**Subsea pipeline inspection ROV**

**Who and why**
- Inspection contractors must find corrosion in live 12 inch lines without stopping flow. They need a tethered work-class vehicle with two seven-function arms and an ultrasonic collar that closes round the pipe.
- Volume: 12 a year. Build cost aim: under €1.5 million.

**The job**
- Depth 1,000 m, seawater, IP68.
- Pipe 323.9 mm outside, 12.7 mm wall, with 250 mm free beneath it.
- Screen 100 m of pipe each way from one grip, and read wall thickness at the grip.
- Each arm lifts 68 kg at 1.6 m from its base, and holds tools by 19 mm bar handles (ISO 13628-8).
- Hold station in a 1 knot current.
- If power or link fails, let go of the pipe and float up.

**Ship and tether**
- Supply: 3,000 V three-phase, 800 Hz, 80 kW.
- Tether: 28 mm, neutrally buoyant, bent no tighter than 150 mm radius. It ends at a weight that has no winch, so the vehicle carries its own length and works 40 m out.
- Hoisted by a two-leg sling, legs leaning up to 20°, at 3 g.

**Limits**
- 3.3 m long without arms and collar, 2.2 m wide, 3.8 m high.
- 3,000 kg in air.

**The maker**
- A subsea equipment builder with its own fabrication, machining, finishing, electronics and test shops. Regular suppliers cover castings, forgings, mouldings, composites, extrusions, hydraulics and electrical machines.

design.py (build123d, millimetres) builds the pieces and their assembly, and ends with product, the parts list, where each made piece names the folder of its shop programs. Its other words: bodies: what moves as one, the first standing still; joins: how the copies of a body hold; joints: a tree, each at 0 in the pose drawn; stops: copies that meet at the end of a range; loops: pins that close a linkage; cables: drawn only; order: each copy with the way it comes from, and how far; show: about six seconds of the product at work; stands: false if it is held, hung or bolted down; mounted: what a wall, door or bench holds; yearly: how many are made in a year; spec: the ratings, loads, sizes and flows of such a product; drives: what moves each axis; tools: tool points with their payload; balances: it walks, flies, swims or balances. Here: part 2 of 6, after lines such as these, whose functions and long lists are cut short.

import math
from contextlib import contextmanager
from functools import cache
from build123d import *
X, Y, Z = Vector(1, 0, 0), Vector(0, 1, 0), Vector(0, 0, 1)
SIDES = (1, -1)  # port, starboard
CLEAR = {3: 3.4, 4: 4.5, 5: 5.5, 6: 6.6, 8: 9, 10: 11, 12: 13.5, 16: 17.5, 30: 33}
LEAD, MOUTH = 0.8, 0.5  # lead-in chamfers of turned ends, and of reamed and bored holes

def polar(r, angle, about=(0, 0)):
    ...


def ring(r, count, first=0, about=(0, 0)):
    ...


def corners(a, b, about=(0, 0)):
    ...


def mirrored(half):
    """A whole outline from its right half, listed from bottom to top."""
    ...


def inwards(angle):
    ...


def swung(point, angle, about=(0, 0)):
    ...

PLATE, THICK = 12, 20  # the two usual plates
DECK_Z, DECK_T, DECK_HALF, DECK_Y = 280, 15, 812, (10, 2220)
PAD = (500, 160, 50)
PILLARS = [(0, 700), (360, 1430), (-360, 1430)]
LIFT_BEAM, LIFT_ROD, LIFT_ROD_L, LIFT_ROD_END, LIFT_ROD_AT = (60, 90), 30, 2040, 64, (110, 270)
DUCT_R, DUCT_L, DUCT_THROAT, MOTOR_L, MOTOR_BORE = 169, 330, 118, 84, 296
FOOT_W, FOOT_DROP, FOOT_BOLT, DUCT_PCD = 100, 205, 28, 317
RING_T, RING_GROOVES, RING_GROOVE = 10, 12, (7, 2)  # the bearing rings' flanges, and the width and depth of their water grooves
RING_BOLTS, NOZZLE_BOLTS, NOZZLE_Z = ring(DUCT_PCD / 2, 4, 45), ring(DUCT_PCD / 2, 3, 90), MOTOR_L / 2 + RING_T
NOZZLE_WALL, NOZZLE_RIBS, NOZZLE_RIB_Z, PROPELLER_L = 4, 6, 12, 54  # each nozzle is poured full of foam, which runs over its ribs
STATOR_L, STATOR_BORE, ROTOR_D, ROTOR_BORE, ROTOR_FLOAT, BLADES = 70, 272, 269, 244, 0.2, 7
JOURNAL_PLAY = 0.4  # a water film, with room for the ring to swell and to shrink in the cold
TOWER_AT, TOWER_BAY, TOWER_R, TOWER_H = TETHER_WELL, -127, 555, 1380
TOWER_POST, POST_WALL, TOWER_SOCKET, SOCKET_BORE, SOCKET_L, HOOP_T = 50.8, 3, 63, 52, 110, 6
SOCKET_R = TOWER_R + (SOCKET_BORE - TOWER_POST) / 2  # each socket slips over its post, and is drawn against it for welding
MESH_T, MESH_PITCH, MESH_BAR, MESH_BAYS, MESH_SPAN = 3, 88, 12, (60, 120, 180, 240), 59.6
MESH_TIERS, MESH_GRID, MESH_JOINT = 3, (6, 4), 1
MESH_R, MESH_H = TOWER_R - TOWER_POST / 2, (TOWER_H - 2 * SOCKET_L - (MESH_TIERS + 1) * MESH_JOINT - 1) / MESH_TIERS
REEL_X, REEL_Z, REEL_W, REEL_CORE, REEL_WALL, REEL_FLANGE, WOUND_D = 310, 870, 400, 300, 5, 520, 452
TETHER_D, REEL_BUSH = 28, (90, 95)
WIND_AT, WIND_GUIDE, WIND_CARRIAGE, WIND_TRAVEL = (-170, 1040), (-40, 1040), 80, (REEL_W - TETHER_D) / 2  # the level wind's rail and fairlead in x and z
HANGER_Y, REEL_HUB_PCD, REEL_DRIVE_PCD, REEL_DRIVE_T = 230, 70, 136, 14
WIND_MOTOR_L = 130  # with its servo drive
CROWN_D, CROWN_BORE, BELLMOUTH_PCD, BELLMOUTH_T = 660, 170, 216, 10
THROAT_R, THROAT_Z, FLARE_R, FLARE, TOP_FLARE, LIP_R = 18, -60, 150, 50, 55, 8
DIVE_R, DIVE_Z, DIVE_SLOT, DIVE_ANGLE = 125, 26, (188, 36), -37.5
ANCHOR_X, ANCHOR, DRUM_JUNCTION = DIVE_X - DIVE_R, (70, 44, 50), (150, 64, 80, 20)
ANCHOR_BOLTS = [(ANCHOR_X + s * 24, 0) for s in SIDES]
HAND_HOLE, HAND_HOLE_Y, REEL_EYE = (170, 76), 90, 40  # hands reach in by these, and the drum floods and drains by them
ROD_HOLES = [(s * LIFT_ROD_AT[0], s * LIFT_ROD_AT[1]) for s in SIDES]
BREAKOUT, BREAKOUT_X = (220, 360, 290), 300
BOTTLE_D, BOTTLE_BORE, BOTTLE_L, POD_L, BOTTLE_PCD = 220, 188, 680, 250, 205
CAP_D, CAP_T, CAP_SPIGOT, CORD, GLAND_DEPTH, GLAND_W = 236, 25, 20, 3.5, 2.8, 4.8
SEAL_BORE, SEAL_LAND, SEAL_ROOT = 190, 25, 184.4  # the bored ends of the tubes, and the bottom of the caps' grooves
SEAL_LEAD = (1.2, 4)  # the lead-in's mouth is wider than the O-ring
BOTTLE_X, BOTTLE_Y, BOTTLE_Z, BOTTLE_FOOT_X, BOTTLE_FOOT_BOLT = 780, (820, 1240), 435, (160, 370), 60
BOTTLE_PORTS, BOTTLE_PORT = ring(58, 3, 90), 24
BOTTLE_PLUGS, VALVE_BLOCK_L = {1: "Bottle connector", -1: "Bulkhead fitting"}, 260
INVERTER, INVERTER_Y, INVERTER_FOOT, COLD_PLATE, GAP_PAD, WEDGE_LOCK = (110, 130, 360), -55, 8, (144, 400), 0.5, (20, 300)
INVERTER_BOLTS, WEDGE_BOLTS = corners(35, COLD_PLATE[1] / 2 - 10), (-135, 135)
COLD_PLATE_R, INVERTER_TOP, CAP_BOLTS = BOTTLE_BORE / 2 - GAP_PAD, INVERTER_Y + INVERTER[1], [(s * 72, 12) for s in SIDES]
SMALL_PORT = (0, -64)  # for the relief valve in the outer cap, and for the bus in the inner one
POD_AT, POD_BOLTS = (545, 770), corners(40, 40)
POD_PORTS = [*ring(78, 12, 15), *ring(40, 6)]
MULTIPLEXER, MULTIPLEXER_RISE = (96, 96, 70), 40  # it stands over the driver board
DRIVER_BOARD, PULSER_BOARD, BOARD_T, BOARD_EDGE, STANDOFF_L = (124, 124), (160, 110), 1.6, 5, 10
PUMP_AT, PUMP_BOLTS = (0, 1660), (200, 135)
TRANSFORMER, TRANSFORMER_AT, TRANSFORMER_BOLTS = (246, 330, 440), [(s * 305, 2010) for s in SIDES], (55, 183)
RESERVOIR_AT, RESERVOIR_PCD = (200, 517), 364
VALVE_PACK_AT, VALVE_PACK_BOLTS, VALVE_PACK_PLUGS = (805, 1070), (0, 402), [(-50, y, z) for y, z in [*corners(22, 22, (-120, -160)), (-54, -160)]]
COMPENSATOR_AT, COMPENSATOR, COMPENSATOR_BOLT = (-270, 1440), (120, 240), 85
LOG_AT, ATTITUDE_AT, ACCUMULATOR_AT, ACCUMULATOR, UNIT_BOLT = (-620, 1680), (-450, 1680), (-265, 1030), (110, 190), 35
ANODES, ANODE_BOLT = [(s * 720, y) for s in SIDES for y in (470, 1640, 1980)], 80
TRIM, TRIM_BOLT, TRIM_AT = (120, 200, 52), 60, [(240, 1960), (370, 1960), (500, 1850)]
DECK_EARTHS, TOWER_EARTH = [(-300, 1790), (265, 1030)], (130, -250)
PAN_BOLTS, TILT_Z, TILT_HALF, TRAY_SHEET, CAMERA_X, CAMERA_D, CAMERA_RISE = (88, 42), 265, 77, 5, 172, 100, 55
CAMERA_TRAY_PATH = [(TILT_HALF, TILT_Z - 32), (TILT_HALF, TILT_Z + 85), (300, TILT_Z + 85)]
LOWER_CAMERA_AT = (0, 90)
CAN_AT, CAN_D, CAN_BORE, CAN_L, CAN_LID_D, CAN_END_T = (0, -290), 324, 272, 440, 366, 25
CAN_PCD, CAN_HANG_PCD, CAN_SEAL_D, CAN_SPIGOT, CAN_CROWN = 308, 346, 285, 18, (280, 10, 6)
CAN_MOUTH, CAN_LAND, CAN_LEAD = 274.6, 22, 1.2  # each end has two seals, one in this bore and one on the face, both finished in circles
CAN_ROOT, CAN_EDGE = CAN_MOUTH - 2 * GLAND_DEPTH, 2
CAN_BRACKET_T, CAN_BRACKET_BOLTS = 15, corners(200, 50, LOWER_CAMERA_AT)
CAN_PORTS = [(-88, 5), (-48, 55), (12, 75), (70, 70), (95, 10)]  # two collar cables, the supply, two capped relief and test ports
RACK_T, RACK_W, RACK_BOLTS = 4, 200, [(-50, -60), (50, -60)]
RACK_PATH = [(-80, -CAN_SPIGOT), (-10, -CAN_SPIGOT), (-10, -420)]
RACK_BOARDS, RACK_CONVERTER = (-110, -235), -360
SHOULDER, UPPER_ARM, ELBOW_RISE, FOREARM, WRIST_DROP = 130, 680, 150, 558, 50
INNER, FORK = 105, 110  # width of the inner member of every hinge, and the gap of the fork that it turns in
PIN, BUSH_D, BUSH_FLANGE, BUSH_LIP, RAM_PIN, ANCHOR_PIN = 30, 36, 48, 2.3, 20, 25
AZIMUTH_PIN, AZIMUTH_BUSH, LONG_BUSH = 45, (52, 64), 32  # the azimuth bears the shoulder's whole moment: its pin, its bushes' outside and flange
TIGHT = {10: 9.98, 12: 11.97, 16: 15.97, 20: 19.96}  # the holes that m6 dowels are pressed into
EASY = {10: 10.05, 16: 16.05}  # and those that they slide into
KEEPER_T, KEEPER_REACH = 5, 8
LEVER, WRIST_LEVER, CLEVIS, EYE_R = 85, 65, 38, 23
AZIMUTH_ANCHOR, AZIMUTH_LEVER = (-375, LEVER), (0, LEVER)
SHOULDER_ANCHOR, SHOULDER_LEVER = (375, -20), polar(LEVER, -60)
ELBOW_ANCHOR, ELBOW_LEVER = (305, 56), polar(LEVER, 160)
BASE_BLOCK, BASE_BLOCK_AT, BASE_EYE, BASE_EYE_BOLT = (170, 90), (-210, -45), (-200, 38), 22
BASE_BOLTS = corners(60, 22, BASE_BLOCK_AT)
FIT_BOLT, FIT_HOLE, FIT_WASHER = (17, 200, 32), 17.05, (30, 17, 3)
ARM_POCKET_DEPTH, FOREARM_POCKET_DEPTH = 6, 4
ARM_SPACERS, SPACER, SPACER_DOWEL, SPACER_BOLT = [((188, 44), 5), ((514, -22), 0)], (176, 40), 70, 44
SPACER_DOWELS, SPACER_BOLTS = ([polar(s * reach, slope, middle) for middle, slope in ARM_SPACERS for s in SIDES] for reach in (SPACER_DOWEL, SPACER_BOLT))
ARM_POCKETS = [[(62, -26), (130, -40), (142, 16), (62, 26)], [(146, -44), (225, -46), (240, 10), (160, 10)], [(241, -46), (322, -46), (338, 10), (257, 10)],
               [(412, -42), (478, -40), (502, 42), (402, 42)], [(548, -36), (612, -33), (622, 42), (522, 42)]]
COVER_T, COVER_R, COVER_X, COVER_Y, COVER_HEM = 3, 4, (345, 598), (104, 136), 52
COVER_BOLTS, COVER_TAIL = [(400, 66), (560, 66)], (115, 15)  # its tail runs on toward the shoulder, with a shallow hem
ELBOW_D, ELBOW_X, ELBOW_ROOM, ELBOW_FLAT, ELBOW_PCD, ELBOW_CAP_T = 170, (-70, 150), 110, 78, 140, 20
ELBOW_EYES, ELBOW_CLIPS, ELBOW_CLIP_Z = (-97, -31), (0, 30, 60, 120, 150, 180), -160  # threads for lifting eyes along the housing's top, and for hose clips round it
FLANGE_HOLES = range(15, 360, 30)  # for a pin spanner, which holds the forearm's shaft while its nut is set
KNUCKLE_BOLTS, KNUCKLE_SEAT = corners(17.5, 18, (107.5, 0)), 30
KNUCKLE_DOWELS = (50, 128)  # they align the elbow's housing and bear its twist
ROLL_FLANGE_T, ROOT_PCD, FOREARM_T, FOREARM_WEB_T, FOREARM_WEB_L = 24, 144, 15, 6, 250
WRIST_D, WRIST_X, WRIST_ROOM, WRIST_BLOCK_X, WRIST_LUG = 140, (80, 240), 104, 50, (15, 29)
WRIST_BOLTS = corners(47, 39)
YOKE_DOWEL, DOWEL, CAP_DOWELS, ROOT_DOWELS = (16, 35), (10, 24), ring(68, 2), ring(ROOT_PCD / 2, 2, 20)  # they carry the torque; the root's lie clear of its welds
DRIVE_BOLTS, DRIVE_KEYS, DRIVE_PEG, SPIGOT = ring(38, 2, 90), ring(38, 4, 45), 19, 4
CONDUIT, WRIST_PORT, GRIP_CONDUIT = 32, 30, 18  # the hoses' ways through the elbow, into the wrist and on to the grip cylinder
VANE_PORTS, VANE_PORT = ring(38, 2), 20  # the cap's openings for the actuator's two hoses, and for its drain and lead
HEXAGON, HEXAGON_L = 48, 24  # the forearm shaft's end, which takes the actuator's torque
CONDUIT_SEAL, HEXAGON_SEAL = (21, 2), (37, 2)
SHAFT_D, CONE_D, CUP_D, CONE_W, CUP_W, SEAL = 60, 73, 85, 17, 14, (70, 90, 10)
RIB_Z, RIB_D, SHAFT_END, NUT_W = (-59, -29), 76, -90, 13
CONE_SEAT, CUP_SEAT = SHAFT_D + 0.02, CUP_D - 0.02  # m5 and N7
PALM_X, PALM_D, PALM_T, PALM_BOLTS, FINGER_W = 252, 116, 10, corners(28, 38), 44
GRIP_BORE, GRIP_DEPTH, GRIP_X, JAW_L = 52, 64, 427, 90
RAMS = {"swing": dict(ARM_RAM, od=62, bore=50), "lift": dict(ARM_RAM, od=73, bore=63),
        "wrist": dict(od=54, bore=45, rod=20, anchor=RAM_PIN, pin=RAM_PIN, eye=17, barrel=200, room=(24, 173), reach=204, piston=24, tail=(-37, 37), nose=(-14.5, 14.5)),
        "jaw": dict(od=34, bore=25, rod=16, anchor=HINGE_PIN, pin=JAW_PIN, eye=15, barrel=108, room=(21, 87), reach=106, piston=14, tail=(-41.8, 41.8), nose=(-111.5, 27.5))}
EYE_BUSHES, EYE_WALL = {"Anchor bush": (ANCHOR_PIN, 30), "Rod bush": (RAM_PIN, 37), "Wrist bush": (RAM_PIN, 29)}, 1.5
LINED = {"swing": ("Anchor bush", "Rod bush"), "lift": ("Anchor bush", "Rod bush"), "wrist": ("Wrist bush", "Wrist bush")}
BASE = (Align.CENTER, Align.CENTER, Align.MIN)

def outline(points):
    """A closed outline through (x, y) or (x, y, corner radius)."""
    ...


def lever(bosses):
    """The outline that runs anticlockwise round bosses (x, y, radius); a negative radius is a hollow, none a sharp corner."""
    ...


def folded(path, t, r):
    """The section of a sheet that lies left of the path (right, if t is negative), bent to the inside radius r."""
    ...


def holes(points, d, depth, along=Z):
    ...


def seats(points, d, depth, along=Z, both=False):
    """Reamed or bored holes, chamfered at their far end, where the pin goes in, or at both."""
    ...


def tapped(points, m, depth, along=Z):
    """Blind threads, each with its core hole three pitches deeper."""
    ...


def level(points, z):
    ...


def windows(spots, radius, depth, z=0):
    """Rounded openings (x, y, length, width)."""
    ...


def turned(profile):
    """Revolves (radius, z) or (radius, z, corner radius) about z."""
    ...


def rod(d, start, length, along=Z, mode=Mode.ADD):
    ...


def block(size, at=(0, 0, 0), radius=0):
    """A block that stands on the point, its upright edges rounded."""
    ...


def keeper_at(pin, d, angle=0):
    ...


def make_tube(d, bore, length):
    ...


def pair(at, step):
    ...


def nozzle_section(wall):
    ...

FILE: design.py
def screw_pockets(wall, floor):
    """The three flutes for the nozzle's screws, drafted by a degree."""
    with BuildSketch(Plane.XY.offset(floor)) as s:
        with PolarLocations(DUCT_PCD / 2 + 10, 3, 90):
            SlotOverall(36 + 2 * wall, 16 + 2 * wall)
    return extrude(s.sketch, DUCT_L / 2, taper=-1, mode=Mode.PRIVATE)


def nozzle_form():
    with BuildPart() as p:
        revolve(nozzle_section(0), Axis.Z)
        add(screw_pockets(0, NOZZLE_WALL + 1), mode=Mode.SUBTRACT)
    return p.part


def make_nozzle_foam():
    with BuildPart() as p:
        revolve(nozzle_section(NOZZLE_WALL), Axis.Z)
        add(screw_pockets(NOZZLE_WALL, 0), mode=Mode.SUBTRACT)
        for angle in range(0, 360, 360 // NOZZLE_RIBS):
            rib = Plane(Vector(), x_dir=Vector(*polar(1, angle + 90)), z_dir=Vector(*polar(1, angle)))
            extrude(rib * outline(mirrored([(1, NOZZLE_RIB_Z), (2.4, DUCT_L / 2)])), DUCT_R, mode=Mode.SUBTRACT)
    return p.part


def make_nozzle():
    with BuildPart() as p:
        add(nozzle_form())
        add(make_nozzle_foam(), mode=Mode.SUBTRACT)
        holes(NOZZLE_BOLTS, CLEAR[8], NOZZLE_WALL + 1)
    return p.part


def make_stator():
    return make_tube(MOTOR_BORE - 0.1, STATOR_BORE, STATOR_L)


def make_rotor():
    end = MOTOR_L / 2 - ROTOR_FLOAT
    with BuildPart() as p:
        turned([(ROTOR_BORE / 2, -PROPELLER_L / 2), (DUCT_THROAT, -PROPELLER_L / 2), (DUCT_THROAT, -end), (ROTOR_D / 2, -end), (ROTOR_D / 2, end), (ROTOR_BORE / 2, end)])
    return p.part


def make_bearing_ring():
    """Screwed to the housing at z = 0. Its rib is the journal bearing; its face, parted into pads by the water grooves, takes the thrust of the rotor's whole end."""
    bore, seat, rib = (ROTOR_D + JOURNAL_PLAY) / 2, MOTOR_BORE / 2 - 0.05, (MOTOR_L - STATOR_L) / 2
    with BuildPart() as p:
        turned([(DUCT_THROAT, 0), (bore, 0), (bore, -rib), (seat, -rib), (seat, 0), (DUCT_R, 0), (DUCT_R, RING_T), (DUCT_THROAT, RING_T)])
        with BuildSketch(Plane.XY.offset(-rib)):
            with PolarLocations(DUCT_THROAT, RING_GROOVES):
                SlotCenterToCenter(2 * (bore - DUCT_THROAT), RING_GROOVE[0])
        extrude(amount=rib + RING_GROOVE[1], mode=Mode.SUBTRACT)
        holes(NOZZLE_BOLTS, CLEAR[8], RING_T)
        holes(RING_BOLTS, CLEAR[6], RING_T)
        holes(level(RING_BOLTS, RING_T), 11, 6, -Z)
    return p.part


def make_propeller():
    with BuildPart() as blade:
        for x, chord, thick, pitch in ((12, 22, 6, 62), (DUCT_THROAT + 1, 80, 7, 30)):
            with BuildSketch(Plane.YZ.offset(x)):
                SlotOverall(chord, thick, rotation=pitch)
        loft(ruled=True)
    with BuildPart() as p:
        rod(ROTOR_BORE - 0.2, (0, 0, -PROPELLER_L / 2), PROPELLER_L)
        holes([(0, 0, -PROPELLER_L / 2)], 2 * DUCT_THROAT, PROPELLER_L)
        with PolarLocations(0, BLADES):
            add(blade.part)
        rod(ROTOR_BORE - 0.2, (0, 0, -PROPELLER_L / 2), PROPELLER_L, mode=Mode.INTERSECT)
        turned([(0, -26), (18, -26, 13), (18, 26, 13), (0, 26)])
    return p.part


# ---- Tower
def tower_plate():
    extrude(lever([(*spot, TOWER_SOCKET / 2 + 8) for spot in ring(TOWER_R, 6, 30)]), PLATE)


def in_tower(point):
    return swung((point[0] - TOWER_AT[0], point[1] - TOWER_AT[1]), -TOWER_BAY)


BREAKOUT_BOLTS = corners(70, BREAKOUT[1] / 2 + 16, (BREAKOUT_X, 0))
WIND_END = WIND_TRAVEL + WIND_CARRIAGE / 2
WIND_BOLTS = corners(45, WIND_END - 20, (WIND_AT[0], 0))


def make_tower_base():
    with BuildPart() as p:
        tower_plate()
        holes([in_tower(spot) for spot in PILLARS], CLEAR[16], PLATE)
        holes([(0, 0)], 120, PLATE)
        holes([swung((s * 370, y), -TOWER_BAY) for s, y in ((1, 0), (-1, 150))], 200, PLATE)  # water for the upright thrusters
        holes(BREAKOUT_BOLTS, 10, PLATE)
        holes([TOWER_EARTH], 8, PLATE)
        holes(ROD_HOLES, CLEAR[LIFT_ROD] + 4, PLATE)
    return p.part


def make_tower_top():
    with BuildPart() as p:
        tower_plate()
        holes([(0, 0)], CROWN_BORE + 6, PLATE)
        holes(ROD_HOLES, CLEAR[LIFT_ROD] + 4, PLATE)
        holes(WIND_BOLTS, 10, PLATE)
        holes([polar(420, bay) for bay in MESH_BAYS[1:]], 160, PLATE)
    return p.part


def make_tower_crown():
    with BuildPart() as p:
        rod(CROWN_D, (0, 0, 0), THICK)
        holes([(0, 0)], CROWN_BORE, THICK)
        holes(ROD_HOLES, CLEAR[LIFT_ROD], THICK)
        holes(ring(BELLMOUTH_PCD / 2, 4, 45), 8, THICK)
    return p.part


def on_flare(angle, z=0, inward=0):
    """A point of a flare's section, so many degrees above its throat at z."""
    return polar(FLARE_R - inward, 180 - angle, (THROAT_R + FLARE_R, z))


def make_bellmouth():
    """Lines the crown and the top plate, so that the tether runs over no edge."""
    flange = BELLMOUTH_PCD / 2 + 13
    low, throat, lip = (on_flare(angle, THROAT_Z) for angle in (-FLARE, 0, TOP_FLARE))
    with BuildPart() as p:
        with BuildSketch(Plane.XZ):
            with BuildLine():
                flare = ThreePointArc(low, throat, lip)
                rim = JernArc(lip, flare % 1, 10, -90)
                roll = JernArc(low, -(flare % 0), LIP_R, 180 - FLARE)
                r = (roll @ 1).X
                Polyline(rim @ 1, (r + 8, BELLMOUTH_T), (flange, BELLMOUTH_T), (flange, 0), (r, 0), roll @ 1)
            make_face()
        revolve(axis=Axis.Z)
        holes(ring(BELLMOUTH_PCD / 2, 4, 45), CLEAR[8], BELLMOUTH_T)
    return p.part


def make_level_wind():
    """The case of its lead screw, between two brackets that hang from the tower's top; its motor and servo drive are at one end."""
    (x, z), top = WIND_AT, PLATE + TOWER_H
    with BuildPart() as p:
        block((50, 2 * WIND_END, 50), (x, 0, z - 25))
        for s in SIDES:
            block((80, PLATE, top - z + 40), (x, s * (WIND_END + PLATE / 2), z - 40))
            block((120, 40, 10), (x, s * (WIND_END - 20), top - 10))
        rod(70, (x, WIND_END + PLATE, z), WIND_MOTOR_L, Y)
        holes(level(WIND_BOLTS, top - 10), CLEAR[10], 10)
    return p.part


def make_level_wind_carriage():
    """Its polyurethane fairlead, flared like the bellmouth at both ends, lays the tether on the drum."""
    (x, z), (eye_x, eye_z) = WIND_AT, WIND_GUIDE
    with BuildPart() as fairlead:
        with BuildSketch(Plane.XZ):
            with BuildLine():
                flare = ThreePointArc(*(on_flare(angle) for angle in (-FLARE, 0, FLARE)))
                back = ThreePointArc(*(on_flare(angle, 0, 2 * LIP_R) for angle in (-FLARE, 0, FLARE)))
                TangentArc(flare @ 1, back @ 1, tangent=flare % 1)
                TangentArc(flare @ 0, back @ 0, tangent=-(flare % 0))
            make_face()
        revolve(axis=Axis.Z)
    with BuildPart() as p:
        block((70, WIND_CARRIAGE, 70), (x, 0, z - 35))
        reach = eye_x - THROAT_R - LIP_R - x
        block((reach, 30, 50), (x + reach / 2, 0, eye_z - 25))
        with Locations((eye_x, 0, eye_z)):
            add(fairlead.part)
        with Locations((x, 0, z)):
            Box(50.2, WIND_CARRIAGE, 50.2, mode=Mode.SUBTRACT)
    return p.part


def make_tower_post():
    return make_tube(TOWER_POST, TOWER_POST - 2 * POST_WALL, TOWER_H - 20)


def make_tower_socket():
    return make_tube(TOWER_SOCKET, SOCKET_BORE, SOCKET_L)


def make_tower_hoop():
    return make_tube(2 * SOCKET_R - TOWER_SOCKET, 2 * SOCKET_R - TOWER_SOCKET - 2 * HOOP_T, SOCKET_L - 30)


def mesh_eyes():
    """Middles of the diamond openings: along the arc from the panel's middle, and up."""
    across, up = MESH_GRID
    return [((i - (across - 1 - k) / 2) * MESH_PITCH, MESH_H * (j + (1 + k) / 2) / up) for k in (0, 1) for i in range(across - k) for j in range(up - k)]


MESH_EYE = MESH_PITCH / 2 - MESH_BAR / math.sqrt(2)


def make_mesh_panel():
    mean = MESH_R - MESH_T / 2
    with BuildPart() as eye:
        with BuildSketch(Plane.YZ.offset(MESH_R - 3 * MESH_T)):
            RegularPolygon(MESH_EYE, 4)
        extrude(amount=4 * MESH_T)
    with BuildPart() as p:
        with BuildSketch(Plane.XZ.rotated((0, 0, -MESH_SPAN / 2))):
            with Locations((mean, MESH_H / 2)):
                Rectangle(MESH_T, MESH_H)
        revolve(axis=Axis.Z, revolution_arc=MESH_SPAN)
        with Locations([Pos(0, 0, z) * Rot(0, 0, math.degrees(arc / mean)) for arc, z in mesh_eyes()]):
            add(eye.part, mode=Mode.SUBTRACT)
    return p.part


def make_reel_hanger():
    high = PLATE + TOWER_H - REEL_Z
    with BuildPart() as p:
        extrude(lever([(0, 0, 88), (70, high), (-70, high)]), PLATE)
        holes([(0, 0)], REEL_BUSH[1], PLATE)
        holes(ring(REEL_DRIVE_PCD / 2, 4, 45), 10, PLATE)
    return p.part


def make_reel_barrel():
    with BuildPart() as p:
        add(make_tube(REEL_CORE, REEL_CORE - 2 * REEL_WALL, REEL_W))
        with BuildSketch(Plane.YZ):
            with Locations((0, DIVE_Z)):
                RectangleRounded(*DIVE_SLOT, 12)
        extrude(amount=REEL_CORE, mode=Mode.SUBTRACT)
    return p.part


def make_reel_flange():
    with BuildPart() as p:
        rod(REEL_FLANGE, (0, 0, 0), PLATE)
        holes([(0, 0)], REEL_EYE, PLATE)
        holes(ring(REEL_HUB_PCD / 2, 4, 45), 12, PLATE)
        holes(ANCHOR_BOLTS, CLEAR[8], PLATE)
        with BuildSketch():
            with Locations(*pair((0, 0), (0, HAND_HOLE_Y))):
                SlotOverall(*HAND_HOLE)
        extrude(amount=PLATE, mode=Mode.SUBTRACT)
    return p.part


def make_tether_clamp():
    """Stands on a flange, whose two screws draw it shut round the tether."""
    with BuildPart() as p:
        block(ANCHOR, (ANCHOR_X, 0, 0), 6)
        holes([(ANCHOR_X, -ANCHOR[1] / 2, DIVE_Z)], TETHER_D, ANCHOR[1], Y)
        with Locations((ANCHOR_X - 3, 0, DIVE_Z)):
            Box(ANCHOR[0], ANCHOR[1], 2, mode=Mode.SUBTRACT)
        holes(ANCHOR_BOLTS, 8, ANCHOR[2])
        holes(ANCHOR_BOLTS, CLEAR[8], DIVE_Z)
    return p.part


def make_drum_junction():
    """The tether's cores and fibres are spliced in it. Its socket lies in the flange's eye, and meets the slip ring's plug as the hub's pegs go home."""
    long, wide, high, gland = DRUM_JUNCTION
    with BuildPart() as p:
        with BuildSketch():
            with Locations(((wide - long) / 2, 0)):
                SlotOverall(long, wide)
        extrude(amount=high)
        rod(TETHER_D + 16, (0, 0, high), gland)
        rod(REEL_EYE - 0.5, (0, 0, 0), PLATE, -Z)
        holes(ANCHOR_BOLTS, 8, 18)
    return p.part


def make_wound_tether():
    turns = round(REEL_W / TETHER_D)
    with BuildPart() as p:
        with BuildSketch(Plane.XZ):
            with BuildLine():
                Polyline((WOUND_D / 2 - 8, 0), (REEL_CORE / 2, 0), (REEL_CORE / 2, REEL_W), (WOUND_D / 2 - 8, REEL_W))
                for k in range(turns):
                    ThreePointArc(*((WOUND_D / 2 - sag, (k + f) * REEL_W / turns) for sag, f in ((8, 0), (0, 0.5), (8, 1))))
            make_face()
        revolve(axis=Axis.Z)
    return p.part


def make_reel_drive(length):
    """The case of the reel's motor or slip ring, z outward from the hanger."""
    with BuildPart() as p:
        turned([(20.1, 0), (80, 0), (80, REEL_DRIVE_T), (55, REEL_DRIVE_T), (55, length, 8), (0, length), (0, 50), (20.1, 50)])
        holes(ring(REEL_DRIVE_PCD / 2, 4, 45), CLEAR[10], REEL_DRIVE_T)
    return p.part


REEL_HUB_Z = REEL_W / 2 + PLATE - HANGER_Y - PLATE


def make_reel_hub():
    with BuildPart() as p:
        turned([(0, REEL_HUB_Z), (REEL_BUSH[0] / 2 - 0.1, REEL_HUB_Z), (REEL_BUSH[0] / 2 - 0.1, -0.2), (20, -0.2), (20, 48), (0, 48)])
        for peg in level(ring(REEL_HUB_PCD / 2, 4, 45), REEL_HUB_Z):
            rod(12.03, peg, PLATE, -Z)
    return p.part


def make_breakout_box():
    a, b, high = BREAKOUT
    with BuildPart() as p:
        block(BREAKOUT, radius=12)
        block((a - 30, b + 64, 8), radius=8)
        block((a + 8, b + 8, 8), (0, 0, high - 110), 14)
        holes(corners(70, b / 2 + 16), CLEAR[10], 8)
    return p.part


# ---- Bottles and pods
def bottle_tube(length):
    rod(BOTTLE_D, (0, 0, 0), length)
    holes([(0, 0)], BOTTLE_BORE, length)
    for z, way in ((0, Z), (length, -Z)):
        holes([(0, 0, z)], SEAL_BORE, SEAL_LAND, way)
        with Locations(Plane((0, 0, z), z_dir=way).location):
            Cone(SEAL_BORE / 2 + SEAL_LEAD[0], SEAL_BORE / 2, SEAL_LEAD[1], align=BASE, mode=Mode.SUBTRACT)
        tapped(level(ring(BOTTLE_PCD / 2, 4, 45), z), 6, 17, way)


def make_bottle_tube():
    with BuildPart() as p:
        bottle_tube(BOTTLE_L)
    return p.part


def make_pod_tube():
    with BuildPart() as p:
        bottle_tube(POD_L)
    return p.part


GLAND_Z = -CAP_SPIGOT / 2


def cap():
    """An end cap with its piston seal's groove; z = 0 bears on the tube."""
    r, root = SEAL_BORE / 2 - 0.1, SEAL_ROOT / 2
    turned([(0, -CAP_SPIGOT), (r - 1.5, -CAP_SPIGOT), (r, 3 - CAP_SPIGOT), (r, GLAND_Z - GLAND_W / 2), (root, GLAND_Z - GLAND_W / 2), (root, GLAND_Z + GLAND_W / 2), (r, GLAND_Z + GLAND_W / 2),
            (r, 0), (CAP_D / 2, 0), (CAP_D / 2, CAP_T - 3), (CAP_D / 2 - 3, CAP_T), (0, CAP_T)])
    holes(ring(BOTTLE_PCD / 2, 4, 45), CLEAR[6], CAP_T)
    holes(level(ring(BOTTLE_PCD / 2, 4, 45), CAP_T), 11, 7, -Z)


def make_bottle_cap():
    with BuildPart() as p:
        cap()
        holes(level(BOTTLE_PORTS, -CAP_SPIGOT), BOTTLE_PORT, CAP_SPIGOT + CAP_T)
        holes(level([SMALL_PORT], -CAP_SPIGOT), 12, CAP_SPIGOT + CAP_T)
        tapped([(0, 0, CAP_T)], 8, 14, -Z)  # for an earth strap
        tapped(level(CAP_BOLTS, -CAP_SPIGOT), 8, 20)
    return p.part


def make_pod_lid():
    with BuildPart() as p:
        cap()
        holes(level([*POD_PORTS, (0, 0)], -CAP_SPIGOT), 12, CAP_SPIGOT + CAP_T)
    return p.part


def board_holes(size):
    return corners(size[0] / 2 - BOARD_EDGE, size[1] / 2 - BOARD_EDGE)


def make_pod_base():
    with BuildPart() as p:
        cap()
        tapped(level(POD_BOLTS, CAP_T), 10, 24, -Z)
        tapped(level(board_holes(DRIVER_BOARD), -CAP_SPIGOT), 3, 8)
    return p.part


def make_bottle_foot():
    low = DECK_Z - BOTTLE_Z
    with BuildPart() as p:
        extrude(lever([(-85, low), (85, low), (0, 0, BOTTLE_D / 2 + 20)]), THICK)
        holes([(0, 0)], BOTTLE_D + 0.6, THICK)
        tapped([(s * BOTTLE_FOOT_BOLT, low, THICK / 2) for s in SIDES], 10, 24, Y)
        holes([(0, BOTTLE_D / 2 + 20, THICK / 2)], 10, 22, -Y)
    return p.part


def make_tool_valve_block():
    """It hangs inside a bottle's cap, along +z."""
    with BuildPart() as p:
        block((166, 30, 8), (0, 12, 0), 10)
        block((110, 50, 60), (0, 12, 0), 6)
        block((110, 120, VALVE_BLOCK_L - 60), (0, 0, 60), 10)
        holes(CAP_BOLTS, CLEAR[8], 8)
    return p.part


def make_inverter():
    """It lies in the middle of its bottle, along z, its cooled base toward -y."""
    wide, high, long = INVERTER
    with BuildPart() as p:
        block(INVERTER, (0, INVERTER_Y + high / 2, -long / 2), 10)
        block((wide, INVERTER_FOOT, COLD_PLATE[1]), (0, INVERTER_Y + INVERTER_FOOT / 2, -COLD_PLATE[1] / 2))
        holes([(x, INVERTER_Y, z) for x, z in INVERTER_BOLTS], CLEAR[6], INVERTER_FOOT, Y)
        holes([(0, INVERTER_TOP, z) for z in WEDGE_BOLTS], 5, 12, -Y)
    return p.part


def bore_segment(r, wide, y, long):
    """What lies of a round bar beyond the chord at y, trimmed to a width."""
    with BuildSketch() as s:
        Circle(r)
        with Locations((0, y + math.copysign(r / 2, y))):
            Rectangle(wide, r, mode=Mode.INTERSECT)
    extrude(s.sketch, long / 2, both=True)


def make_cold_plate():
    with BuildPart() as p:
        bore_segment(COLD_PLATE_R, COLD_PLATE[0], INVERTER_Y, COLD_PLATE[1])
        tapped([(x, INVERTER_Y, z) for x, z in INVERTER_BOLTS], 6, 15, -Y)
    return p.part


def make_gap_pad():
    with BuildPart() as p:
        bore_segment(BOTTLE_BORE / 2, COLD_PLATE[0], INVERTER_Y, COLD_PLATE[1])
        holes([(0, 0, -COLD_PLATE[1] / 2)], 2 * COLD_PLATE_R, COLD_PLATE[1])
    return p.part


def make_wedge_lock():
    """As it is when drawn up by the screw in its end; slack, it stands 2 mm lower."""
    wide, long = WEDGE_LOCK
    with BuildPart() as p:
        bore_segment(BOTTLE_BORE / 2, wide, INVERTER_TOP, long)
        holes([(0, INVERTER_TOP, z) for z in WEDGE_BOLTS], CLEAR[5], 20, Y)
        holes([(0, INVERTER_TOP + 7, z) for z in WEDGE_BOLTS], 10, 20, Y)
        rod(10, (0, INVERTER_TOP + 9, long / 2), 6)
    return p.part


def make_compensator():
    d, high = COMPENSATOR
    with BuildPart() as p:
        turned([(0, 0), (d / 2, 0), (d / 2, high - 20, 12), (12, high - 20), (12, high), (0, high)])
        block((2 * COMPENSATOR_BOLT + 26, 40, 8), radius=10)
        holes(pair((0, 0), (COMPENSATOR_BOLT, 0)), CLEAR[8], 8)
    return p.part


def make_multiplexer():
    with BuildPart() as p:
        block((*DRIVER_BOARD, BOARD_T), radius=4)
        block(MULTIPLEXER, radius=4)
        holes(board_holes(DRIVER_BOARD), CLEAR[3], BOARD_T)
    return p.part


def make_relief_valve():
    with BuildPart() as p:
        rod(12, (0, 0, 0), 14, -Z)
        with BuildSketch():
            RegularPolygon(9.5, 6, major_radius=False)
        extrude(amount=12)
        rod(14, (0, 0, 12), 4)
    return p.part


def make_board(size):
    with BuildPart() as p:
        block((*size, BOARD_T))
        holes(board_holes(size), 3.2, BOARD_T)
    return p.part


def make_driver_board():
    return make_board(DRIVER_BOARD)


def make_pulser_board():
    return make_board(PULSER_BOARD)


# ---- Bought units of the vehicle
def make_pump_unit():
    with BuildPart() as p:
        block((2 * PUMP_BOLTS[0] + 50, 2 * PUMP_BOLTS[1] + 36, 12), radius=10)
        block((360, 150, 60))
        rod(230, (-330, 0, 150), 480, X)
        rod(150, (150, 0, 150), 200, X)
        for x in range(-300, 140, 60):
            rod(242, (x, 0, 150), 12, X)
        holes(corners(*PUMP_BOLTS), CLEAR[10], 12)
    return p.part


def make_transformer():
    with BuildPart() as p:
        block((2 * TRANSFORMER_BOLTS[0] + 34, 2 * TRANSFORMER_BOLTS[1] + 30, 12), radius=10)
        block(TRANSFORMER, radius=20)
        block((TRANSFORMER[0] + 10, TRANSFORMER[1] + 10, 14), (0, 0, TRANSFORMER[2] - 14), 25)
        holes(corners(*TRANSFORMER_BOLTS), CLEAR[10], 12)
    return p.part


def make_reservoir():
    with BuildPart() as p:
        turned([(0, 0), (RESERVOIR_PCD / 2 + 14, 0), (RESERVOIR_PCD / 2 + 14, 12), (165, 12), (165, 580, 14), (0, 580)])
        for x in (-80, 80):
            rod(40, (x, 0, 580), 45)
        holes(ring(RESERVOIR_PCD / 2, 4, 45), CLEAR[10], 12)
    return p.part


def make_valve_pack():
    """Hangs from z = 0, its three compensators toward +x."""
    with BuildPart() as p:
        block((50, 2 * VALVE_PACK_BOLTS[1] + 44, 10), (0, 0, -10), 8)
        for y in (-200, 200):
            block((50, 60, 90), (0, y, -90), 6)
        block((100, 760, 150), (0, 0, -235), 10)
        for y in (-170, 50, 270):
            rod(110, (0, y, -165), 90, X)
        holes(level(pair((0, 0), VALVE_PACK_BOLTS), -10), CLEAR[10], 10)
        holes(VALVE_PACK_PLUGS, 12, 18, X)
    return p.part


def make_instrument(d, length, spacing):
    """A round instrument housing that stands on z = 0."""
    with BuildPart() as p:
        turned([(0, 0), (d / 2, 0), (d / 2, length * 0.8), (d * 0.36, length * 0.8), (d * 0.36, length, d * 0.2), (0, length)])
        holes(pair((0, 0), (spacing, 0)), 8, 18)
    return p.part


def make_doppler_log():
    with BuildPart() as p:
        add(make_instrument(110, 130, UNIT_BOLT))
        holes([(0, 0)], 12, 18)
    return p.part


def make_trim_weight():
    with BuildPart() as p:
        block(TRIM, radius=10)
        holes(pair((0, 0), (0, TRIM_BOLT)), CLEAR[10], TRIM[2])
    return p.part


def make_lamp():
    with BuildPart() as p:
        block((80, 40, 70), radius=6)
        with Locations(Pos(0, 0, 120) * Rot(-30, 0, 0)):
            Box(130, 70, 160)
        holes(pair((0, 0), (UNIT_BOLT - 10, 0)), 8, 18)
    return p.part


def make_anode():
    with BuildPart() as p:
        block((30, 2 * ANODE_BOLT + 30, 6), radius=8)
        block((60, 120, 36), radius=14)
        holes(pair((0, 0), (0, ANODE_BOLT)), CLEAR[10], 6)
    return p.part


def make_pan_base():
    with BuildPart() as p:
        block((2 * PAN_BOLTS[0] + 24, 116, 10), radius=14)
        turned([(0, 0), (55, 0), (55, 90), (75, 110), (75, 138), (20.1, 138), (20.1, 110), (26, 110), (26, 100), (0, 100)])
        holes(corners(*PAN_BOLTS), CLEAR[8], 10)
    return p.part


def make_pan_head():
    with BuildPart() as p:
        extrude(Plane.YZ * outline([(-90, 140, 25), (90, 140, 25), (90, 365, 60), (-90, 365, 60)]), TILT_HALF - 10.3, both=True)
        turned([(0, 100.2), (25.8, 100.2), (25.8, 109.8), (20, 109.8), (20, 140), (0, 140)])
        holes([(-TILT_HALF, 0, TILT_Z)], 40.2, 2 * TILT_HALF, X)
    return p.part


def make_tilt_shaft():
    with BuildPart() as p:
        rod(40, (-TILT_HALF, 0, TILT_Z), 2 * TILT_HALF, X)
        for s in SIDES:
            rod(70, (s * TILT_HALF, 0, TILT_Z), 10, -s * X)
            holes([(s * TILT_HALF, y, TILT_Z) for y in (-13, 13)], 6, 14, -s * X)
    return p.part


def make_camera_tray():
    with BuildPart() as p:
        extrude(Plane.XZ * folded(CAMERA_TRAY_PATH, -TRAY_SHEET, 8), 30, both=True)
        holes([(TILT_HALF, y, TILT_Z) for y in (-13, 13)], CLEAR[6], TRAY_SHEET, X)
        holes([(CAMERA_X, y, CAMERA_TRAY_PATH[1][1]) for y in (-16, 16)], CLEAR[6], TRAY_SHEET, -Z)
    return p.part


def make_camera():
    with BuildPart() as p:
        rod(CAMERA_D, (0, -110, CAMERA_RISE), 250, Y)
        holes([(0, -110, CAMERA_RISE)], CAMERA_D - 16, 3, Y)
        block((30, 56, 16), radius=5)
        holes([(0, y) for y in (-16, 16)], 6, 14)
    return p.part


# ---- Canister
def make_canister_tube():
    with BuildPart() as p:
        rod(CAN_D, (0, 0, 0), CAN_L)
        holes([(0, 0)], CAN_BORE, CAN_L)
        for z, way in ((0, Z), (CAN_L, -Z)):
            holes([(0, 0, z)], CAN_MOUTH, CAN_LAND, way)
            with Locations(Plane((0, 0, z), z_dir=way).location):
                Cone(CAN_MOUTH / 2 + CAN_LEAD, CAN_MOUTH / 2, CAN_LEAD / math.tan(math.radians(30)), align=BASE, mode=Mode.SUBTRACT)
            tapped(level(ring(CAN_PCD / 2, 6), z), 6, 17, way)
    return p.part


def canister_end(d):
    """A lid with the grooves of its piston seal and its face seal; z = 0 bears on the tube."""
    a, b, r = (CAN_SEAL_D - GLAND_W) / 2, (CAN_SEAL_D + GLAND_W) / 2, CAN_MOUTH / 2 - 0.1
    gland = [(r, GLAND_Z - GLAND_W / 2), (CAN_ROOT / 2, GLAND_Z - GLAND_W / 2), (CAN_ROOT / 2, GLAND_Z + GLAND_W / 2), (r, GLAND_Z + GLAND_W / 2)]
    turned([(0, -CAN_SPIGOT), (r, -CAN_SPIGOT), *gland, (r, 0), (a, 0), (a, GLAND_DEPTH), (b, GLAND_DEPTH), (b, 0), (d / 2, 0), (d / 2, CAN_END_T), (0, CAN_END_T)])
    holes(ring(CAN_PCD / 2, 6), CLEAR[6], CAN_END_T)
    holes(level(ring(CAN_PCD / 2, 6), CAN_END_T), 11, 7, -Z)


def make_canister_lid():
    with BuildPart() as p:
        canister_end(CAN_LID_D)
        rod(CAN_CROWN[0], (0, 0, CAN_END_T), CAN_CROWN[1])
        chamfer(p.edges().sort_by(Axis.Z)[-1], CAN_CROWN[2])
        holes(ring(CAN_HANG_PCD / 2, 8, 22.5), 5, CAN_END_T)
        holes(ring(CAN_HANG_PCD / 2, 4, 45), CLEAR[8], CAN_END_T)
        holes(level(ring(CAN_HANG_PCD / 2, 4, 45), CAN_END_T), 14, 9, -Z)
        holes(level(CAN_PORTS, -CAN_SPIGOT), 20, CAN_SPIGOT + CAN_END_T + CAN_CROWN[1])
        tapped(level(RACK_BOLTS, -CAN_SPIGOT), 6, 15)
    return p.part


def make_canister_base():
    with BuildPart() as p:
        canister_end(CAN_D)
        chamfer(p.edges().filter_by(GeomType.CIRCLE).sort_by(SortBy.RADIUS)[-2:].sort_by(Axis.Z)[-1], CAN_EDGE)
    return p.part

def make_canister_bracket():
    back, front = LOWER_CAMERA_AT[1] + PAD[1] / 2, LOWER_CAMERA_AT[1] - PAD[1] / 2
    with BuildPart() as p:
        extrude(outline(mirrored([(150, CAN_AT[1] + 60), (150, front, 40), (PAD[0] / 2, front, 12), (PAD[0] / 2, back, 12)])), CAN_BRACKET_T)
        rod(CAN_LID_D + 12, CAN_AT, CAN_BRACKET_T)
        holes([CAN_AT], CAN_D + 1, CAN_BRACKET_T)
        holes([(0, -45), *corners(95, 36, (0, -65))], 44, CAN_BRACKET_T)
        holes([*ring(CAN_HANG_PCD / 2, 4, 45, CAN_AT), *corners(*PAN_BOLTS, LOWER_CAMERA_AT)], 8, CAN_BRACKET_T)
        holes(CAN_BRACKET_BOLTS, CLEAR[12], CAN_BRACKET_T)
    return p.part


RACK_FACE = RACK_PATH[1][0]


def make_board_rack():
    with BuildPart() as p:
        extrude(Plane.YZ * folded(RACK_PATH, -RACK_T, 6), RACK_W / 2, both=True)
        holes(level(RACK_BOLTS, -CAN_SPIGOT), CLEAR[6], RACK_T, -Z)
        holes([(x, RACK_FACE, z + y) for z in RACK_BOARDS for x, y in board_holes(PULSER_BOARD)], 3, RACK_T, -Y)
        holes([(s * 70, RACK_FACE, RACK_CONVERTER) for s in SIDES], 4, RACK_T, -Y)
    return p.part


def make_converter():
    with BuildPart() as p:
        block((156, 40, RACK_T), radius=4)
        block((124, 70, 28), radius=4)
        holes(pair((0, 0), (70, 0)), CLEAR[4], RACK_T)
    return p.part


def make_connector(m, stem, sleeve, height, tiers=0):
    """A bulkhead connector with its mated plug's locking sleeve: twelve-sided, or in ribbed tiers."""
    with BuildPart() as p:
        rod(m, (0, 0, 0), 1.2 * m, -Z)
        rod(m + 8, (0, 0, 0), stem)
        with BuildSketch(Plane.XY.offset(stem)):
            RegularPolygon(sleeve / 2 - 2 * bool(tiers), 12)
        extrude(amount=height)
        for k in range(tiers):
            with BuildSketch(Plane.XY.offset(stem + k * height / tiers + 1)):
                Circle(sleeve / 2)
                with PolarLocations(sleeve / 2, 18):
                    Circle(1.5, mode=Mode.SUBTRACT)
            extrude(amount=height / tiers - 2)
    return p.part


def make_capped_port():
    with BuildPart() as p:
        add(make_connector(20, 10, 34, 48, 1))
        holes([(0, 0, 40)], 26, 18)
    return p.part


# ---- Arm
def make_pin(d, length):
    """A pin with a keeper flange, its shank along -z."""
    r = d / 2 - 0.025
    with BuildPart() as p:
        turned([(0, -length), (r - LEAD, -length), (r, LEAD - length), (r, 0), (d / 2 + 2 * KEEPER_REACH - 2, 0), (d / 2 + 2 * KEEPER_REACH - 2, KEEPER_T - LEAD),
                (d / 2 + 2 * KEEPER_REACH - 2 - LEAD, KEEPER_T), (0, KEEPER_T)])
        holes([keeper_at((0, 0), d)], CLEAR[5], KEEPER_T)
    return p.part


def make_pivot_pin():
    return make_pin(PIN, FORK + 2 * THICK)


def make_azimuth_pin():
    return make_pin(AZIMUTH_PIN, FORK + 2 * THICK)


def make_anchor_pin():
    return make_pin(ANCHOR_PIN, FORK + 2 * THICK)


def make_forearm_pin():
    return make_pin(RAM_PIN, INNER)


def make_bush(bore, outside, flange, length):
    a, b = bore / 2 + 0.08, outside / 2 + 0.04  # pressed in, its bore closes by half of this play; the fork keeps it in
    with BuildPart() as p:
        turned([(a, -length), (b - 0.5, -length), (b, 0.5 - length), (b, 0), (flange / 2, 0), (flange / 2, BUSH_LIP), (a + 0.5, BUSH_LIP), (a, BUSH_LIP - 0.5)])
    return p.part


def make_pivot_bush():
    return make_bush(PIN, BUSH_D, BUSH_FLANGE, FOREARM_T)


def make_long_bush():
    return make_bush(PIN, BUSH_D, BUSH_FLANGE, LONG_BUSH)


def make_azimuth_bush():
    return make_bush(AZIMUTH_PIN, *AZIMUTH_BUSH, LONG_BUSH)


def make_sleeve(bore, outside, length):  # a plain bush, pressed in
    return make_tube(outside + 0.06, bore + 0.08, length)


def make_eye_bush(name):
    bore, length = EYE_BUSHES[name]
    return make_sleeve(bore, bore + 2 * EYE_WALL, length)


def make_barrel(kind):
    c = RAMS[kind]
    with BuildPart() as p:
        rod(2 * c["eye"], (0, 0, c["tail"][0]), c["tail"][1] - c["tail"][0])
        rod(c["od"], (c["anchor"] / 2 + 3, 0, 0), c["barrel"] - c["anchor"] / 2 - 3, X)
        block((c["barrel"] / 2, c["od"] / 3, c["od"] / 2 + 6), (c["barrel"] / 2, 0, 0), 3)  # lock valve
        holes([(c["room"][0], 0, 0)], c["bore"], c["room"][1] - c["room"][0], X)
        holes([(c["room"][1], 0, 0)], c["rod"] + 0.1, c["barrel"], X)
        holes([(0, 0, c["tail"][0])], c["anchor"] + (2 * EYE_WALL if kind in LINED else 0.1), c["tail"][1] - c["tail"][0])
    return p.part


def make_piston_rod(kind):
    c = RAMS[kind]
    with BuildPart() as p:
        rod(2 * c["eye"], (0, 0, c["nose"][0]), c["nose"][1] - c["nose"][0])
        rod(c["rod"], (0, 0, 0), c["reach"], -X)
        rod(c["bore"] - 0.1, (-c["reach"], 0, 0), c["piston"], X)
        holes([(0, 0, c["nose"][0])], c["pin"] + (2 * EYE_WALL if kind in LINED else 0.15), c["nose"][1] - c["nose"][0])
    return p.part


def make_base_plate():
    with BuildPart() as p:
        extrude(lever([(0, 0, 48), (*AZIMUTH_ANCHOR, 35), (-280, -70, 22), (-130, -70, 22)]), THICK)
        seats([(0, 0)], AZIMUTH_PIN, THICK)
        seats([AZIMUTH_ANCHOR], ANCHOR_PIN, THICK)
        holes([keeper_at((0, 0), AZIMUTH_PIN), keeper_at(AZIMUTH_ANCHOR, ANCHOR_PIN)], 5, THICK)
        holes(BASE_BOLTS, FIT_HOLE, THICK)
        holes(pair(BASE_EYE, (0, BASE_EYE_BOLT)), CLEAR[8], THICK)
    return p.part


def make_base_block():
    with BuildPart() as p:
        block((*BASE_BLOCK, FORK))
        holes([(x - BASE_BLOCK_AT[0], y - BASE_BLOCK_AT[1]) for x, y in BASE_BOLTS], FIT_HOLE, FORK)
    return p.part


def make_lifting_eye():
    with BuildPart() as p:
        extrude(outline(mirrored([(44, 0), (44, 104, 22)])), THICK)
        windows([(0, 62, 52, 48)], 10, THICK)
        tapped([(s * BASE_EYE_BOLT, 0, THICK / 2) for s in SIDES], 8, 19, Y)
    return p.part


def make_turret():
    h, eye = INNER / 2, (SHOULDER + SHOULDER_LEVER[0], SHOULDER_LEVER[1])
    with BuildPart() as p:
        extrude(Pos(0, 0, -130) * lever([(0, 0, 39), (50, -h + 12, 12), (240, -h), (240, h), (50, h + 16, -16), (*AZIMUTH_LEVER, EYE_R)]), 200)
        extrude(Plane.XZ * lever([(-60, -h), (112, -h - 20, -20), (*eye, EYE_R), (SHOULDER, 0, 42), (90, h - 12, 12), (-60, h)]), 130, both=True, mode=Mode.INTERSECT)
        extrude(Plane.XZ * outline([(-60, -CLEVIS / 2), (34, -CLEVIS / 2, 12), (34, CLEVIS / 2, 12), (-60, CLEVIS / 2)]), 130, both=True, mode=Mode.SUBTRACT)
        extrude(outline([(240, -CLEVIS / 2), (98, -CLEVIS / 2, 12), (98, CLEVIS / 2, 12), (240, CLEVIS / 2)]), 130, both=True, mode=Mode.SUBTRACT)
        seats([(0, 0, -h)], AZIMUTH_BUSH[0], INNER, both=True)
        seats([(*AZIMUTH_LEVER, -h)], TIGHT[RAM_PIN], INNER)
        seats([(SHOULDER, h, 0)], BUSH_D, INNER, -Y, both=True)
        seats([(eye[0], h, eye[1])], TIGHT[RAM_PIN], INNER, -Y)
    return p.part


ARM_PINS = [((0, 0), PIN), ((UPPER_ARM, 0), PIN), (SHOULDER_ANCHOR, ANCHOR_PIN), (ELBOW_ANCHOR, ANCHOR_PIN)]


def upper_arm_plate(pocket_z):
    """Pocketed on its outer face; the inner one is flat, for the spacers."""
    extrude(lever([(0, 0, 42), (190, 0, 62), (UPPER_ARM, 0, 46), (575, 52, 30), (*ELBOW_ANCHOR, 34)]), THICK)
    for pocket in ARM_POCKETS:
        extrude(Pos(0, 0, pocket_z) * outline([(*corner, 9) for corner in pocket]), ARM_POCKET_DEPTH, mode=Mode.SUBTRACT)
    for at, d in ARM_PINS:
        seats([at], d, THICK)
    holes([*(keeper_at(at, d, 180 * (at[0] == UPPER_ARM)) for at, d in ARM_PINS), *COVER_BOLTS], 5, THICK)
    holes(SPACER_BOLTS, CLEAR[10], THICK)
    holes(SPACER_DOWELS, EASY[YOKE_DOWEL[0]], THICK)


def make_upper_arm_plate():
    with BuildPart() as p:
        upper_arm_plate(THICK - ARM_POCKET_DEPTH)
    return p.part


def make_upper_arm_back_plate():
    with BuildPart() as p:
        upper_arm_plate(0)
    return p.part


SPACER_SEAT = YOKE_DOWEL[1] - THICK + ARM_POCKET_DEPTH  # how deep the dowels stand in a spacer


def make_arm_spacer():
    with BuildPart() as p:
        block((*SPACER, FORK))
        for z, way in ((0, Z), (FORK, -Z)):
            tapped(level(pair((0, 0), (SPACER_BOLT, 0)), z), 10, 24, way)
            holes(level(pair((0, 0), (SPACER_DOWEL, 0)), z), TIGHT[YOKE_DOWEL[0]], SPACER_SEAT + 1, way)
    return p.part


COVER_HALF = FORK / 2 + THICK + COVER_T
COVER_PATH = [(-COVER_HALF, -120), (-COVER_HALF, 0), (COVER_HALF, 0), (COVER_HALF, -120)]
COVER_SLOPE = math.degrees(math.atan2(COVER_Y[1] - COVER_Y[0], COVER_X[1] - COVER_X[0]))


def on_cover(point):
    return swung((point[0] - COVER_X[0], point[1] - COVER_Y[0]), -COVER_SLOPE)


def make_arm_cover():
    long = math.hypot(COVER_X[1] - COVER_X[0], COVER_Y[1] - COVER_Y[0])
    tail, hem = COVER_TAIL
    with BuildPart() as p:
        extrude(Pos(-tail, 0, 0) * (Plane.ZY * folded(COVER_PATH, -COVER_T, COVER_R)), tail + long, dir=X)
        extrude(outline([(-tail, 0), (-tail, -hem, 4), (-15, -hem, 8), (0, COVER_HEM - COVER_Y[0], 8), (long, COVER_HEM - COVER_Y[1], 8), (long, 0)]), 100, both=True, mode=Mode.INTERSECT)
        holes(level([on_cover(spot) for spot in COVER_BOLTS], -COVER_HALF), CLEAR[5], 2 * COVER_HALF)
    return p.part


KNUCKLE_TOP = ELBOW_RISE - ELBOW_FLAT


def make_elbow_knuckle():
    with BuildPart() as p:
        extrude(lever([(0, 0, 40), (62, KNUCKLE_SEAT - 14, -14), (145, KNUCKLE_SEAT), (145, KNUCKLE_TOP), (-55, KNUCKLE_TOP), (*ELBOW_LEVER, EYE_R)]), INNER / 2, both=True)
        extrude(Plane.XZ * outline([(-130, -CLEVIS / 2), (32, -CLEVIS / 2, 12), (32, CLEVIS / 2, 12), (-130, CLEVIS / 2)]), 100, both=True, mode=Mode.SUBTRACT)
        seats([(0, 0, -INNER / 2)], BUSH_D, INNER, both=True)
        seats([(*ELBOW_LEVER, -INNER / 2)], TIGHT[RAM_PIN], INNER)
        holes([(x, KNUCKLE_SEAT, z) for x, z in KNUCKLE_BOLTS], CLEAR[12], KNUCKLE_TOP - KNUCKLE_SEAT, Y)
        holes([(x, KNUCKLE_TOP, 0) for x in KNUCKLE_DOWELS], EASY[YOKE_DOWEL[0]], YOKE_DOWEL[1] / 2 + 2, -Y)
    return p.part


def roll_housing(d, room, length):
    back, seat = RIB_Z[0] - CONE_W, CUP_SEAT / 2
    turned([(SEAL[1] / 2 + LEAD, 0), (d / 2 - 4, 0), (d / 2, -4), (d / 2, -length), (room / 2 + LEAD, -length), (room / 2, LEAD - length), (room / 2, back), (seat + LEAD, back),
            (seat, back + LEAD), (seat, RIB_Z[0]), (RIB_D / 2, RIB_Z[0]), (RIB_D / 2, RIB_Z[1]), (seat, RIB_Z[1]), (seat, -SEAL[2] - LEAD), (seat + LEAD, -SEAL[2]),
            (SEAL[1] / 2, -SEAL[2]), (SEAL[1] / 2, -LEAD)])


ELBOW_L, WRIST_L = ELBOW_X[1] - ELBOW_X[0], WRIST_X[1] - WRIST_X[0]


def make_elbow_housing():
    with BuildPart() as p:
        roll_housing(ELBOW_D, ELBOW_ROOM, ELBOW_L)
        with Locations((0, -ELBOW_FLAT, 0)):
            Box(ELBOW_D, ELBOW_D, 2 * ELBOW_L, align=(Align.CENTER, Align.MAX, Align.CENTER), mode=Mode.SUBTRACT)
        tapped([(z, -ELBOW_FLAT, x - ELBOW_X[1]) for x, z in KNUCKLE_BOLTS], 12, 22, Y)
        holes([(0, -ELBOW_FLAT, x - ELBOW_X[1]) for x in KNUCKLE_DOWELS], TIGHT[YOKE_DOWEL[0]], YOKE_DOWEL[1] / 2 + 0.5, Y)
        tapped([(0, ELBOW_D / 2, z) for z in ELBOW_EYES], 12, 16, -Y)
        for angle in ELBOW_CLIPS:
            tapped([(*polar(ELBOW_D / 2, angle), ELBOW_CLIP_Z)], 6, 10, inwards(angle))
        tapped(level(ring(ELBOW_PCD / 2, 4, 45), -ELBOW_L), 8, 19)
        holes(level(CAP_DOWELS, -ELBOW_L), TIGHT[DOWEL[0]], DOWEL[1] / 2 + 1)
    return p.part


def make_elbow_cap():
    r = ELBOW_ROOM / 2 - 0.05
    with BuildPart() as p:
        turned([(CONDUIT / 2, -ELBOW_CAP_T), (ELBOW_FLAT - 1.5, -ELBOW_CAP_T), (ELBOW_FLAT, 1.5 - ELBOW_CAP_T), (ELBOW_FLAT, 0), (r, 0), (r, SPIGOT - LEAD), (r - LEAD, SPIGOT), (CONDUIT / 2, SPIGOT)])
        holes(level([*ring(ELBOW_PCD / 2, 4, 45), *DRIVE_BOLTS], -ELBOW_CAP_T), CLEAR[8], ELBOW_CAP_T + SPIGOT)
        holes(level(VANE_PORTS, -ELBOW_CAP_T), VANE_PORT, ELBOW_CAP_T + SPIGOT)
        holes(level(CAP_DOWELS, 0), EASY[DOWEL[0]], DOWEL[1] / 2 + 1, -Z)
        holes(level(DRIVE_KEYS, SPIGOT), EASY[10], 13, -Z)
    return p.part


def make_wrist_housing():
    with BuildPart() as p:
        roll_housing(WRIST_D, WRIST_ROOM, WRIST_L)
        tapped([(z, y, -WRIST_L) for y, z in WRIST_BOLTS], 8, 19)
    return p.part


THREAD_Z = RIB_Z[0] - CONE_W - 2  # M60 x 2 from the shaft's end to its relief


def roll_shaft(bore, flange, thick, inside):  # but for its flange
    r, seat = SHAFT_D / 2, RIB_Z[1] + CONE_W
    turned([(bore / 2, SHAFT_END), (r - 1.5, SHAFT_END), (r, SHAFT_END + 1.5), (r, THREAD_Z), (r - 1.5, THREAD_Z), (r - 1.5, THREAD_Z + 4), (CONE_SEAT / 2, THREAD_Z + 4), (CONE_SEAT / 2, seat),
            (SEAL[0] / 2 - LEAD, seat), (SEAL[0] / 2, seat + 2 * LEAD), (SEAL[0] / 2, 2), (flange / 2, 2), (flange / 2, 2 + thick - LEAD), (flange / 2 - LEAD, 2 + thick), *inside])


def make_forearm_shaft():
    with BuildPart() as p:
        roll_shaft(CONDUIT, ELBOW_D, ROLL_FLANGE_T, [(CONDUIT / 2, 2 + ROLL_FLANGE_T)])
        with BuildSketch(Plane.XY.offset(SHAFT_END)):
            RegularPolygon(HEXAGON / 2, 6, major_radius=False, rotation=30)
            Circle(CONDUIT / 2, mode=Mode.SUBTRACT)
        extrude(amount=-HEXAGON_L)
        for angle in FLANGE_HOLES:
            holes([(*polar(ELBOW_D / 2, angle), 10)], 5, 5, inwards(angle))
        holes(level(ring(ROOT_PCD / 2, 4), 2), 10, ROLL_FLANGE_T)
        holes([(-z, y, 2) for y, z in ROOT_DOWELS], TIGHT[DOWEL[0]], ROLL_FLANGE_T)
    return p.part


PALM_Z = PALM_X - WRIST_X[1]


def make_wrist_shaft():
    r = GRIP_BORE / 2
    with BuildPart() as p:
        roll_shaft(GRIP_CONDUIT, PALM_D, PALM_Z - 2, [(r + LEAD, PALM_Z), (r, PALM_Z - LEAD), (r, PALM_Z - GRIP_DEPTH), (GRIP_CONDUIT / 2, PALM_Z - GRIP_DEPTH)])
        holes(level(ring(DRIVE_PEG, 4), SHAFT_END), 10, 14)
        holes([(z, y, 2) for y, z in PALM_BOLTS], 8, PALM_Z - 2)
    return p.part


def make_bearing_cup():
    return make_tube(CUP_D, CONE_D + 0.06, CUP_W)


def make_bearing_cone():
    return make_tube(CONE_D, SHAFT_D, CONE_W)


def make_shaft_seal():
    with BuildPart() as p:
        turned([(SEAL[1] / 2, 0), (SEAL[1] / 2, SEAL[2]), (SEAL[0] / 2 + 3, SEAL[2]), (SEAL[0] / 2, 4), (SEAL[0] / 2, 2), (SEAL[0] / 2 + 3, 0)])
    return p.part


def make_lock_nut():
    with BuildPart() as p:
        turned([(SHAFT_D / 2, 0), (40, 0), (40, NUT_W - 3), (CONE_D / 2 - 1, NUT_W), (SHAFT_D / 2, NUT_W)])
        with PolarLocations(40, 4):
            Box(6, 7, 2 * NUT_W, mode=Mode.SUBTRACT)
        with BuildSketch():  # the sockets of its locking screws, which a key reaches from behind
            with PolarLocations(35, 2, 45):
                RegularPolygon(1.5, 6, major_radius=False)
        extrude(amount=3, mode=Mode.SUBTRACT)
    return p.part


VANE_END = SHAFT_END - HEXAGON_L
DRIVE_FACES = {"Vane actuator": VANE_END - 6.2, "Wrist motor": SHAFT_END - 6.2}
DRIVE_SEAL = 8  # behind that face


def roll_case(room, length, face, bore, neck, rotor):
    """The case of a roll joint's actuator, in the housing's coordinates: a cartridge with an O-ring groove, and four pegs against turning."""
    land, seal = room / 2 - 0.1, face - DRIVE_SEAL
    gland = [(land, seal - GLAND_W / 2), (room / 2 - GLAND_DEPTH, seal - GLAND_W / 2), (room / 2 - GLAND_DEPTH, seal + GLAND_W / 2), (land, seal + GLAND_W / 2)]
    turned([(bore / 2, SPIGOT - length), (room / 2 - 2, SPIGOT - length), (room / 2 - 2, face - 16), (land, face - 14), *gland, (land, face - 2), (land - 1, face),
            (neck + 0.1, face), (neck + 0.1, face - 10), (rotor + 0.2, face - 10), (rotor + 0.2, face - 36), (bore / 2, face - 36)])
    holes(level(DRIVE_BOLTS, SPIGOT - length), 8, 20)
    for key in level(DRIVE_KEYS, SPIGOT - length):
        rod(10, key, 12, -Z)


def roll_output(end, bore, neck, rotor, seal):
    """An actuator's shaft, whose face bears on the joint's shaft with an O-ring round the hoses' way."""
    turned([(bore / 2, end), (rotor, end), (rotor, end - 6), (neck, end - 6), (neck, end - 16.4), (rotor, end - 16.4), (rotor, end - 42), (bore / 2, end - 42)])
    a, b, floor = sum(seal) / 2 - 1.35, sum(seal) / 2 + 1.35, end - 0.75 * seal[1]
    revolve(Plane.XZ * outline([(a, floor), (b, floor), (b, end), (a, end)]), Axis.Z, mode=Mode.SUBTRACT)


VANE_SHAFT, MOTOR_SHAFT = (CONDUIT, 24, 35), (GRIP_CONDUIT, 16, 28)  # bore, and the radii of neck and rotor


def make_vane_actuator():
    with BuildPart() as p:
        roll_case(ELBOW_ROOM, ELBOW_L, DRIVE_FACES["Vane actuator"], *VANE_SHAFT)
        holes([(x, s * 4.5, SPIGOT - ELBOW_L) for x, _ in VANE_PORTS for s in SIDES], 6, 10)
    return p.part


def make_vane_actuator_shaft():
    with BuildPart() as p:
        roll_output(VANE_END, *VANE_SHAFT, HEXAGON_SEAL)
        with BuildSketch(Plane.XY.offset(VANE_END)):
            Circle(VANE_SHAFT[2])
            RegularPolygon(HEXAGON / 2 + 0.03, 6, major_radius=False, rotation=30, mode=Mode.SUBTRACT)
        extrude(amount=HEXAGON_L - 1)
    return p.part


def make_wrist_motor():
    with BuildPart() as p:
        roll_case(WRIST_ROOM, WRIST_L, DRIVE_FACES["Wrist motor"], *MOTOR_SHAFT)
        holes([(0, 0, SPIGOT - WRIST_L)], WRIST_PORT, 10)  # its ports and those of its feed-through lie in this recess
    return p.part


def make_wrist_motor_shaft():
    with BuildPart() as p:
        roll_output(SHAFT_END, *MOTOR_SHAFT, CONDUIT_SEAL)
        for x, y in ring(DRIVE_PEG, 4):
            rod(10.02, (x, y, SHAFT_END), 12)
    return p.part
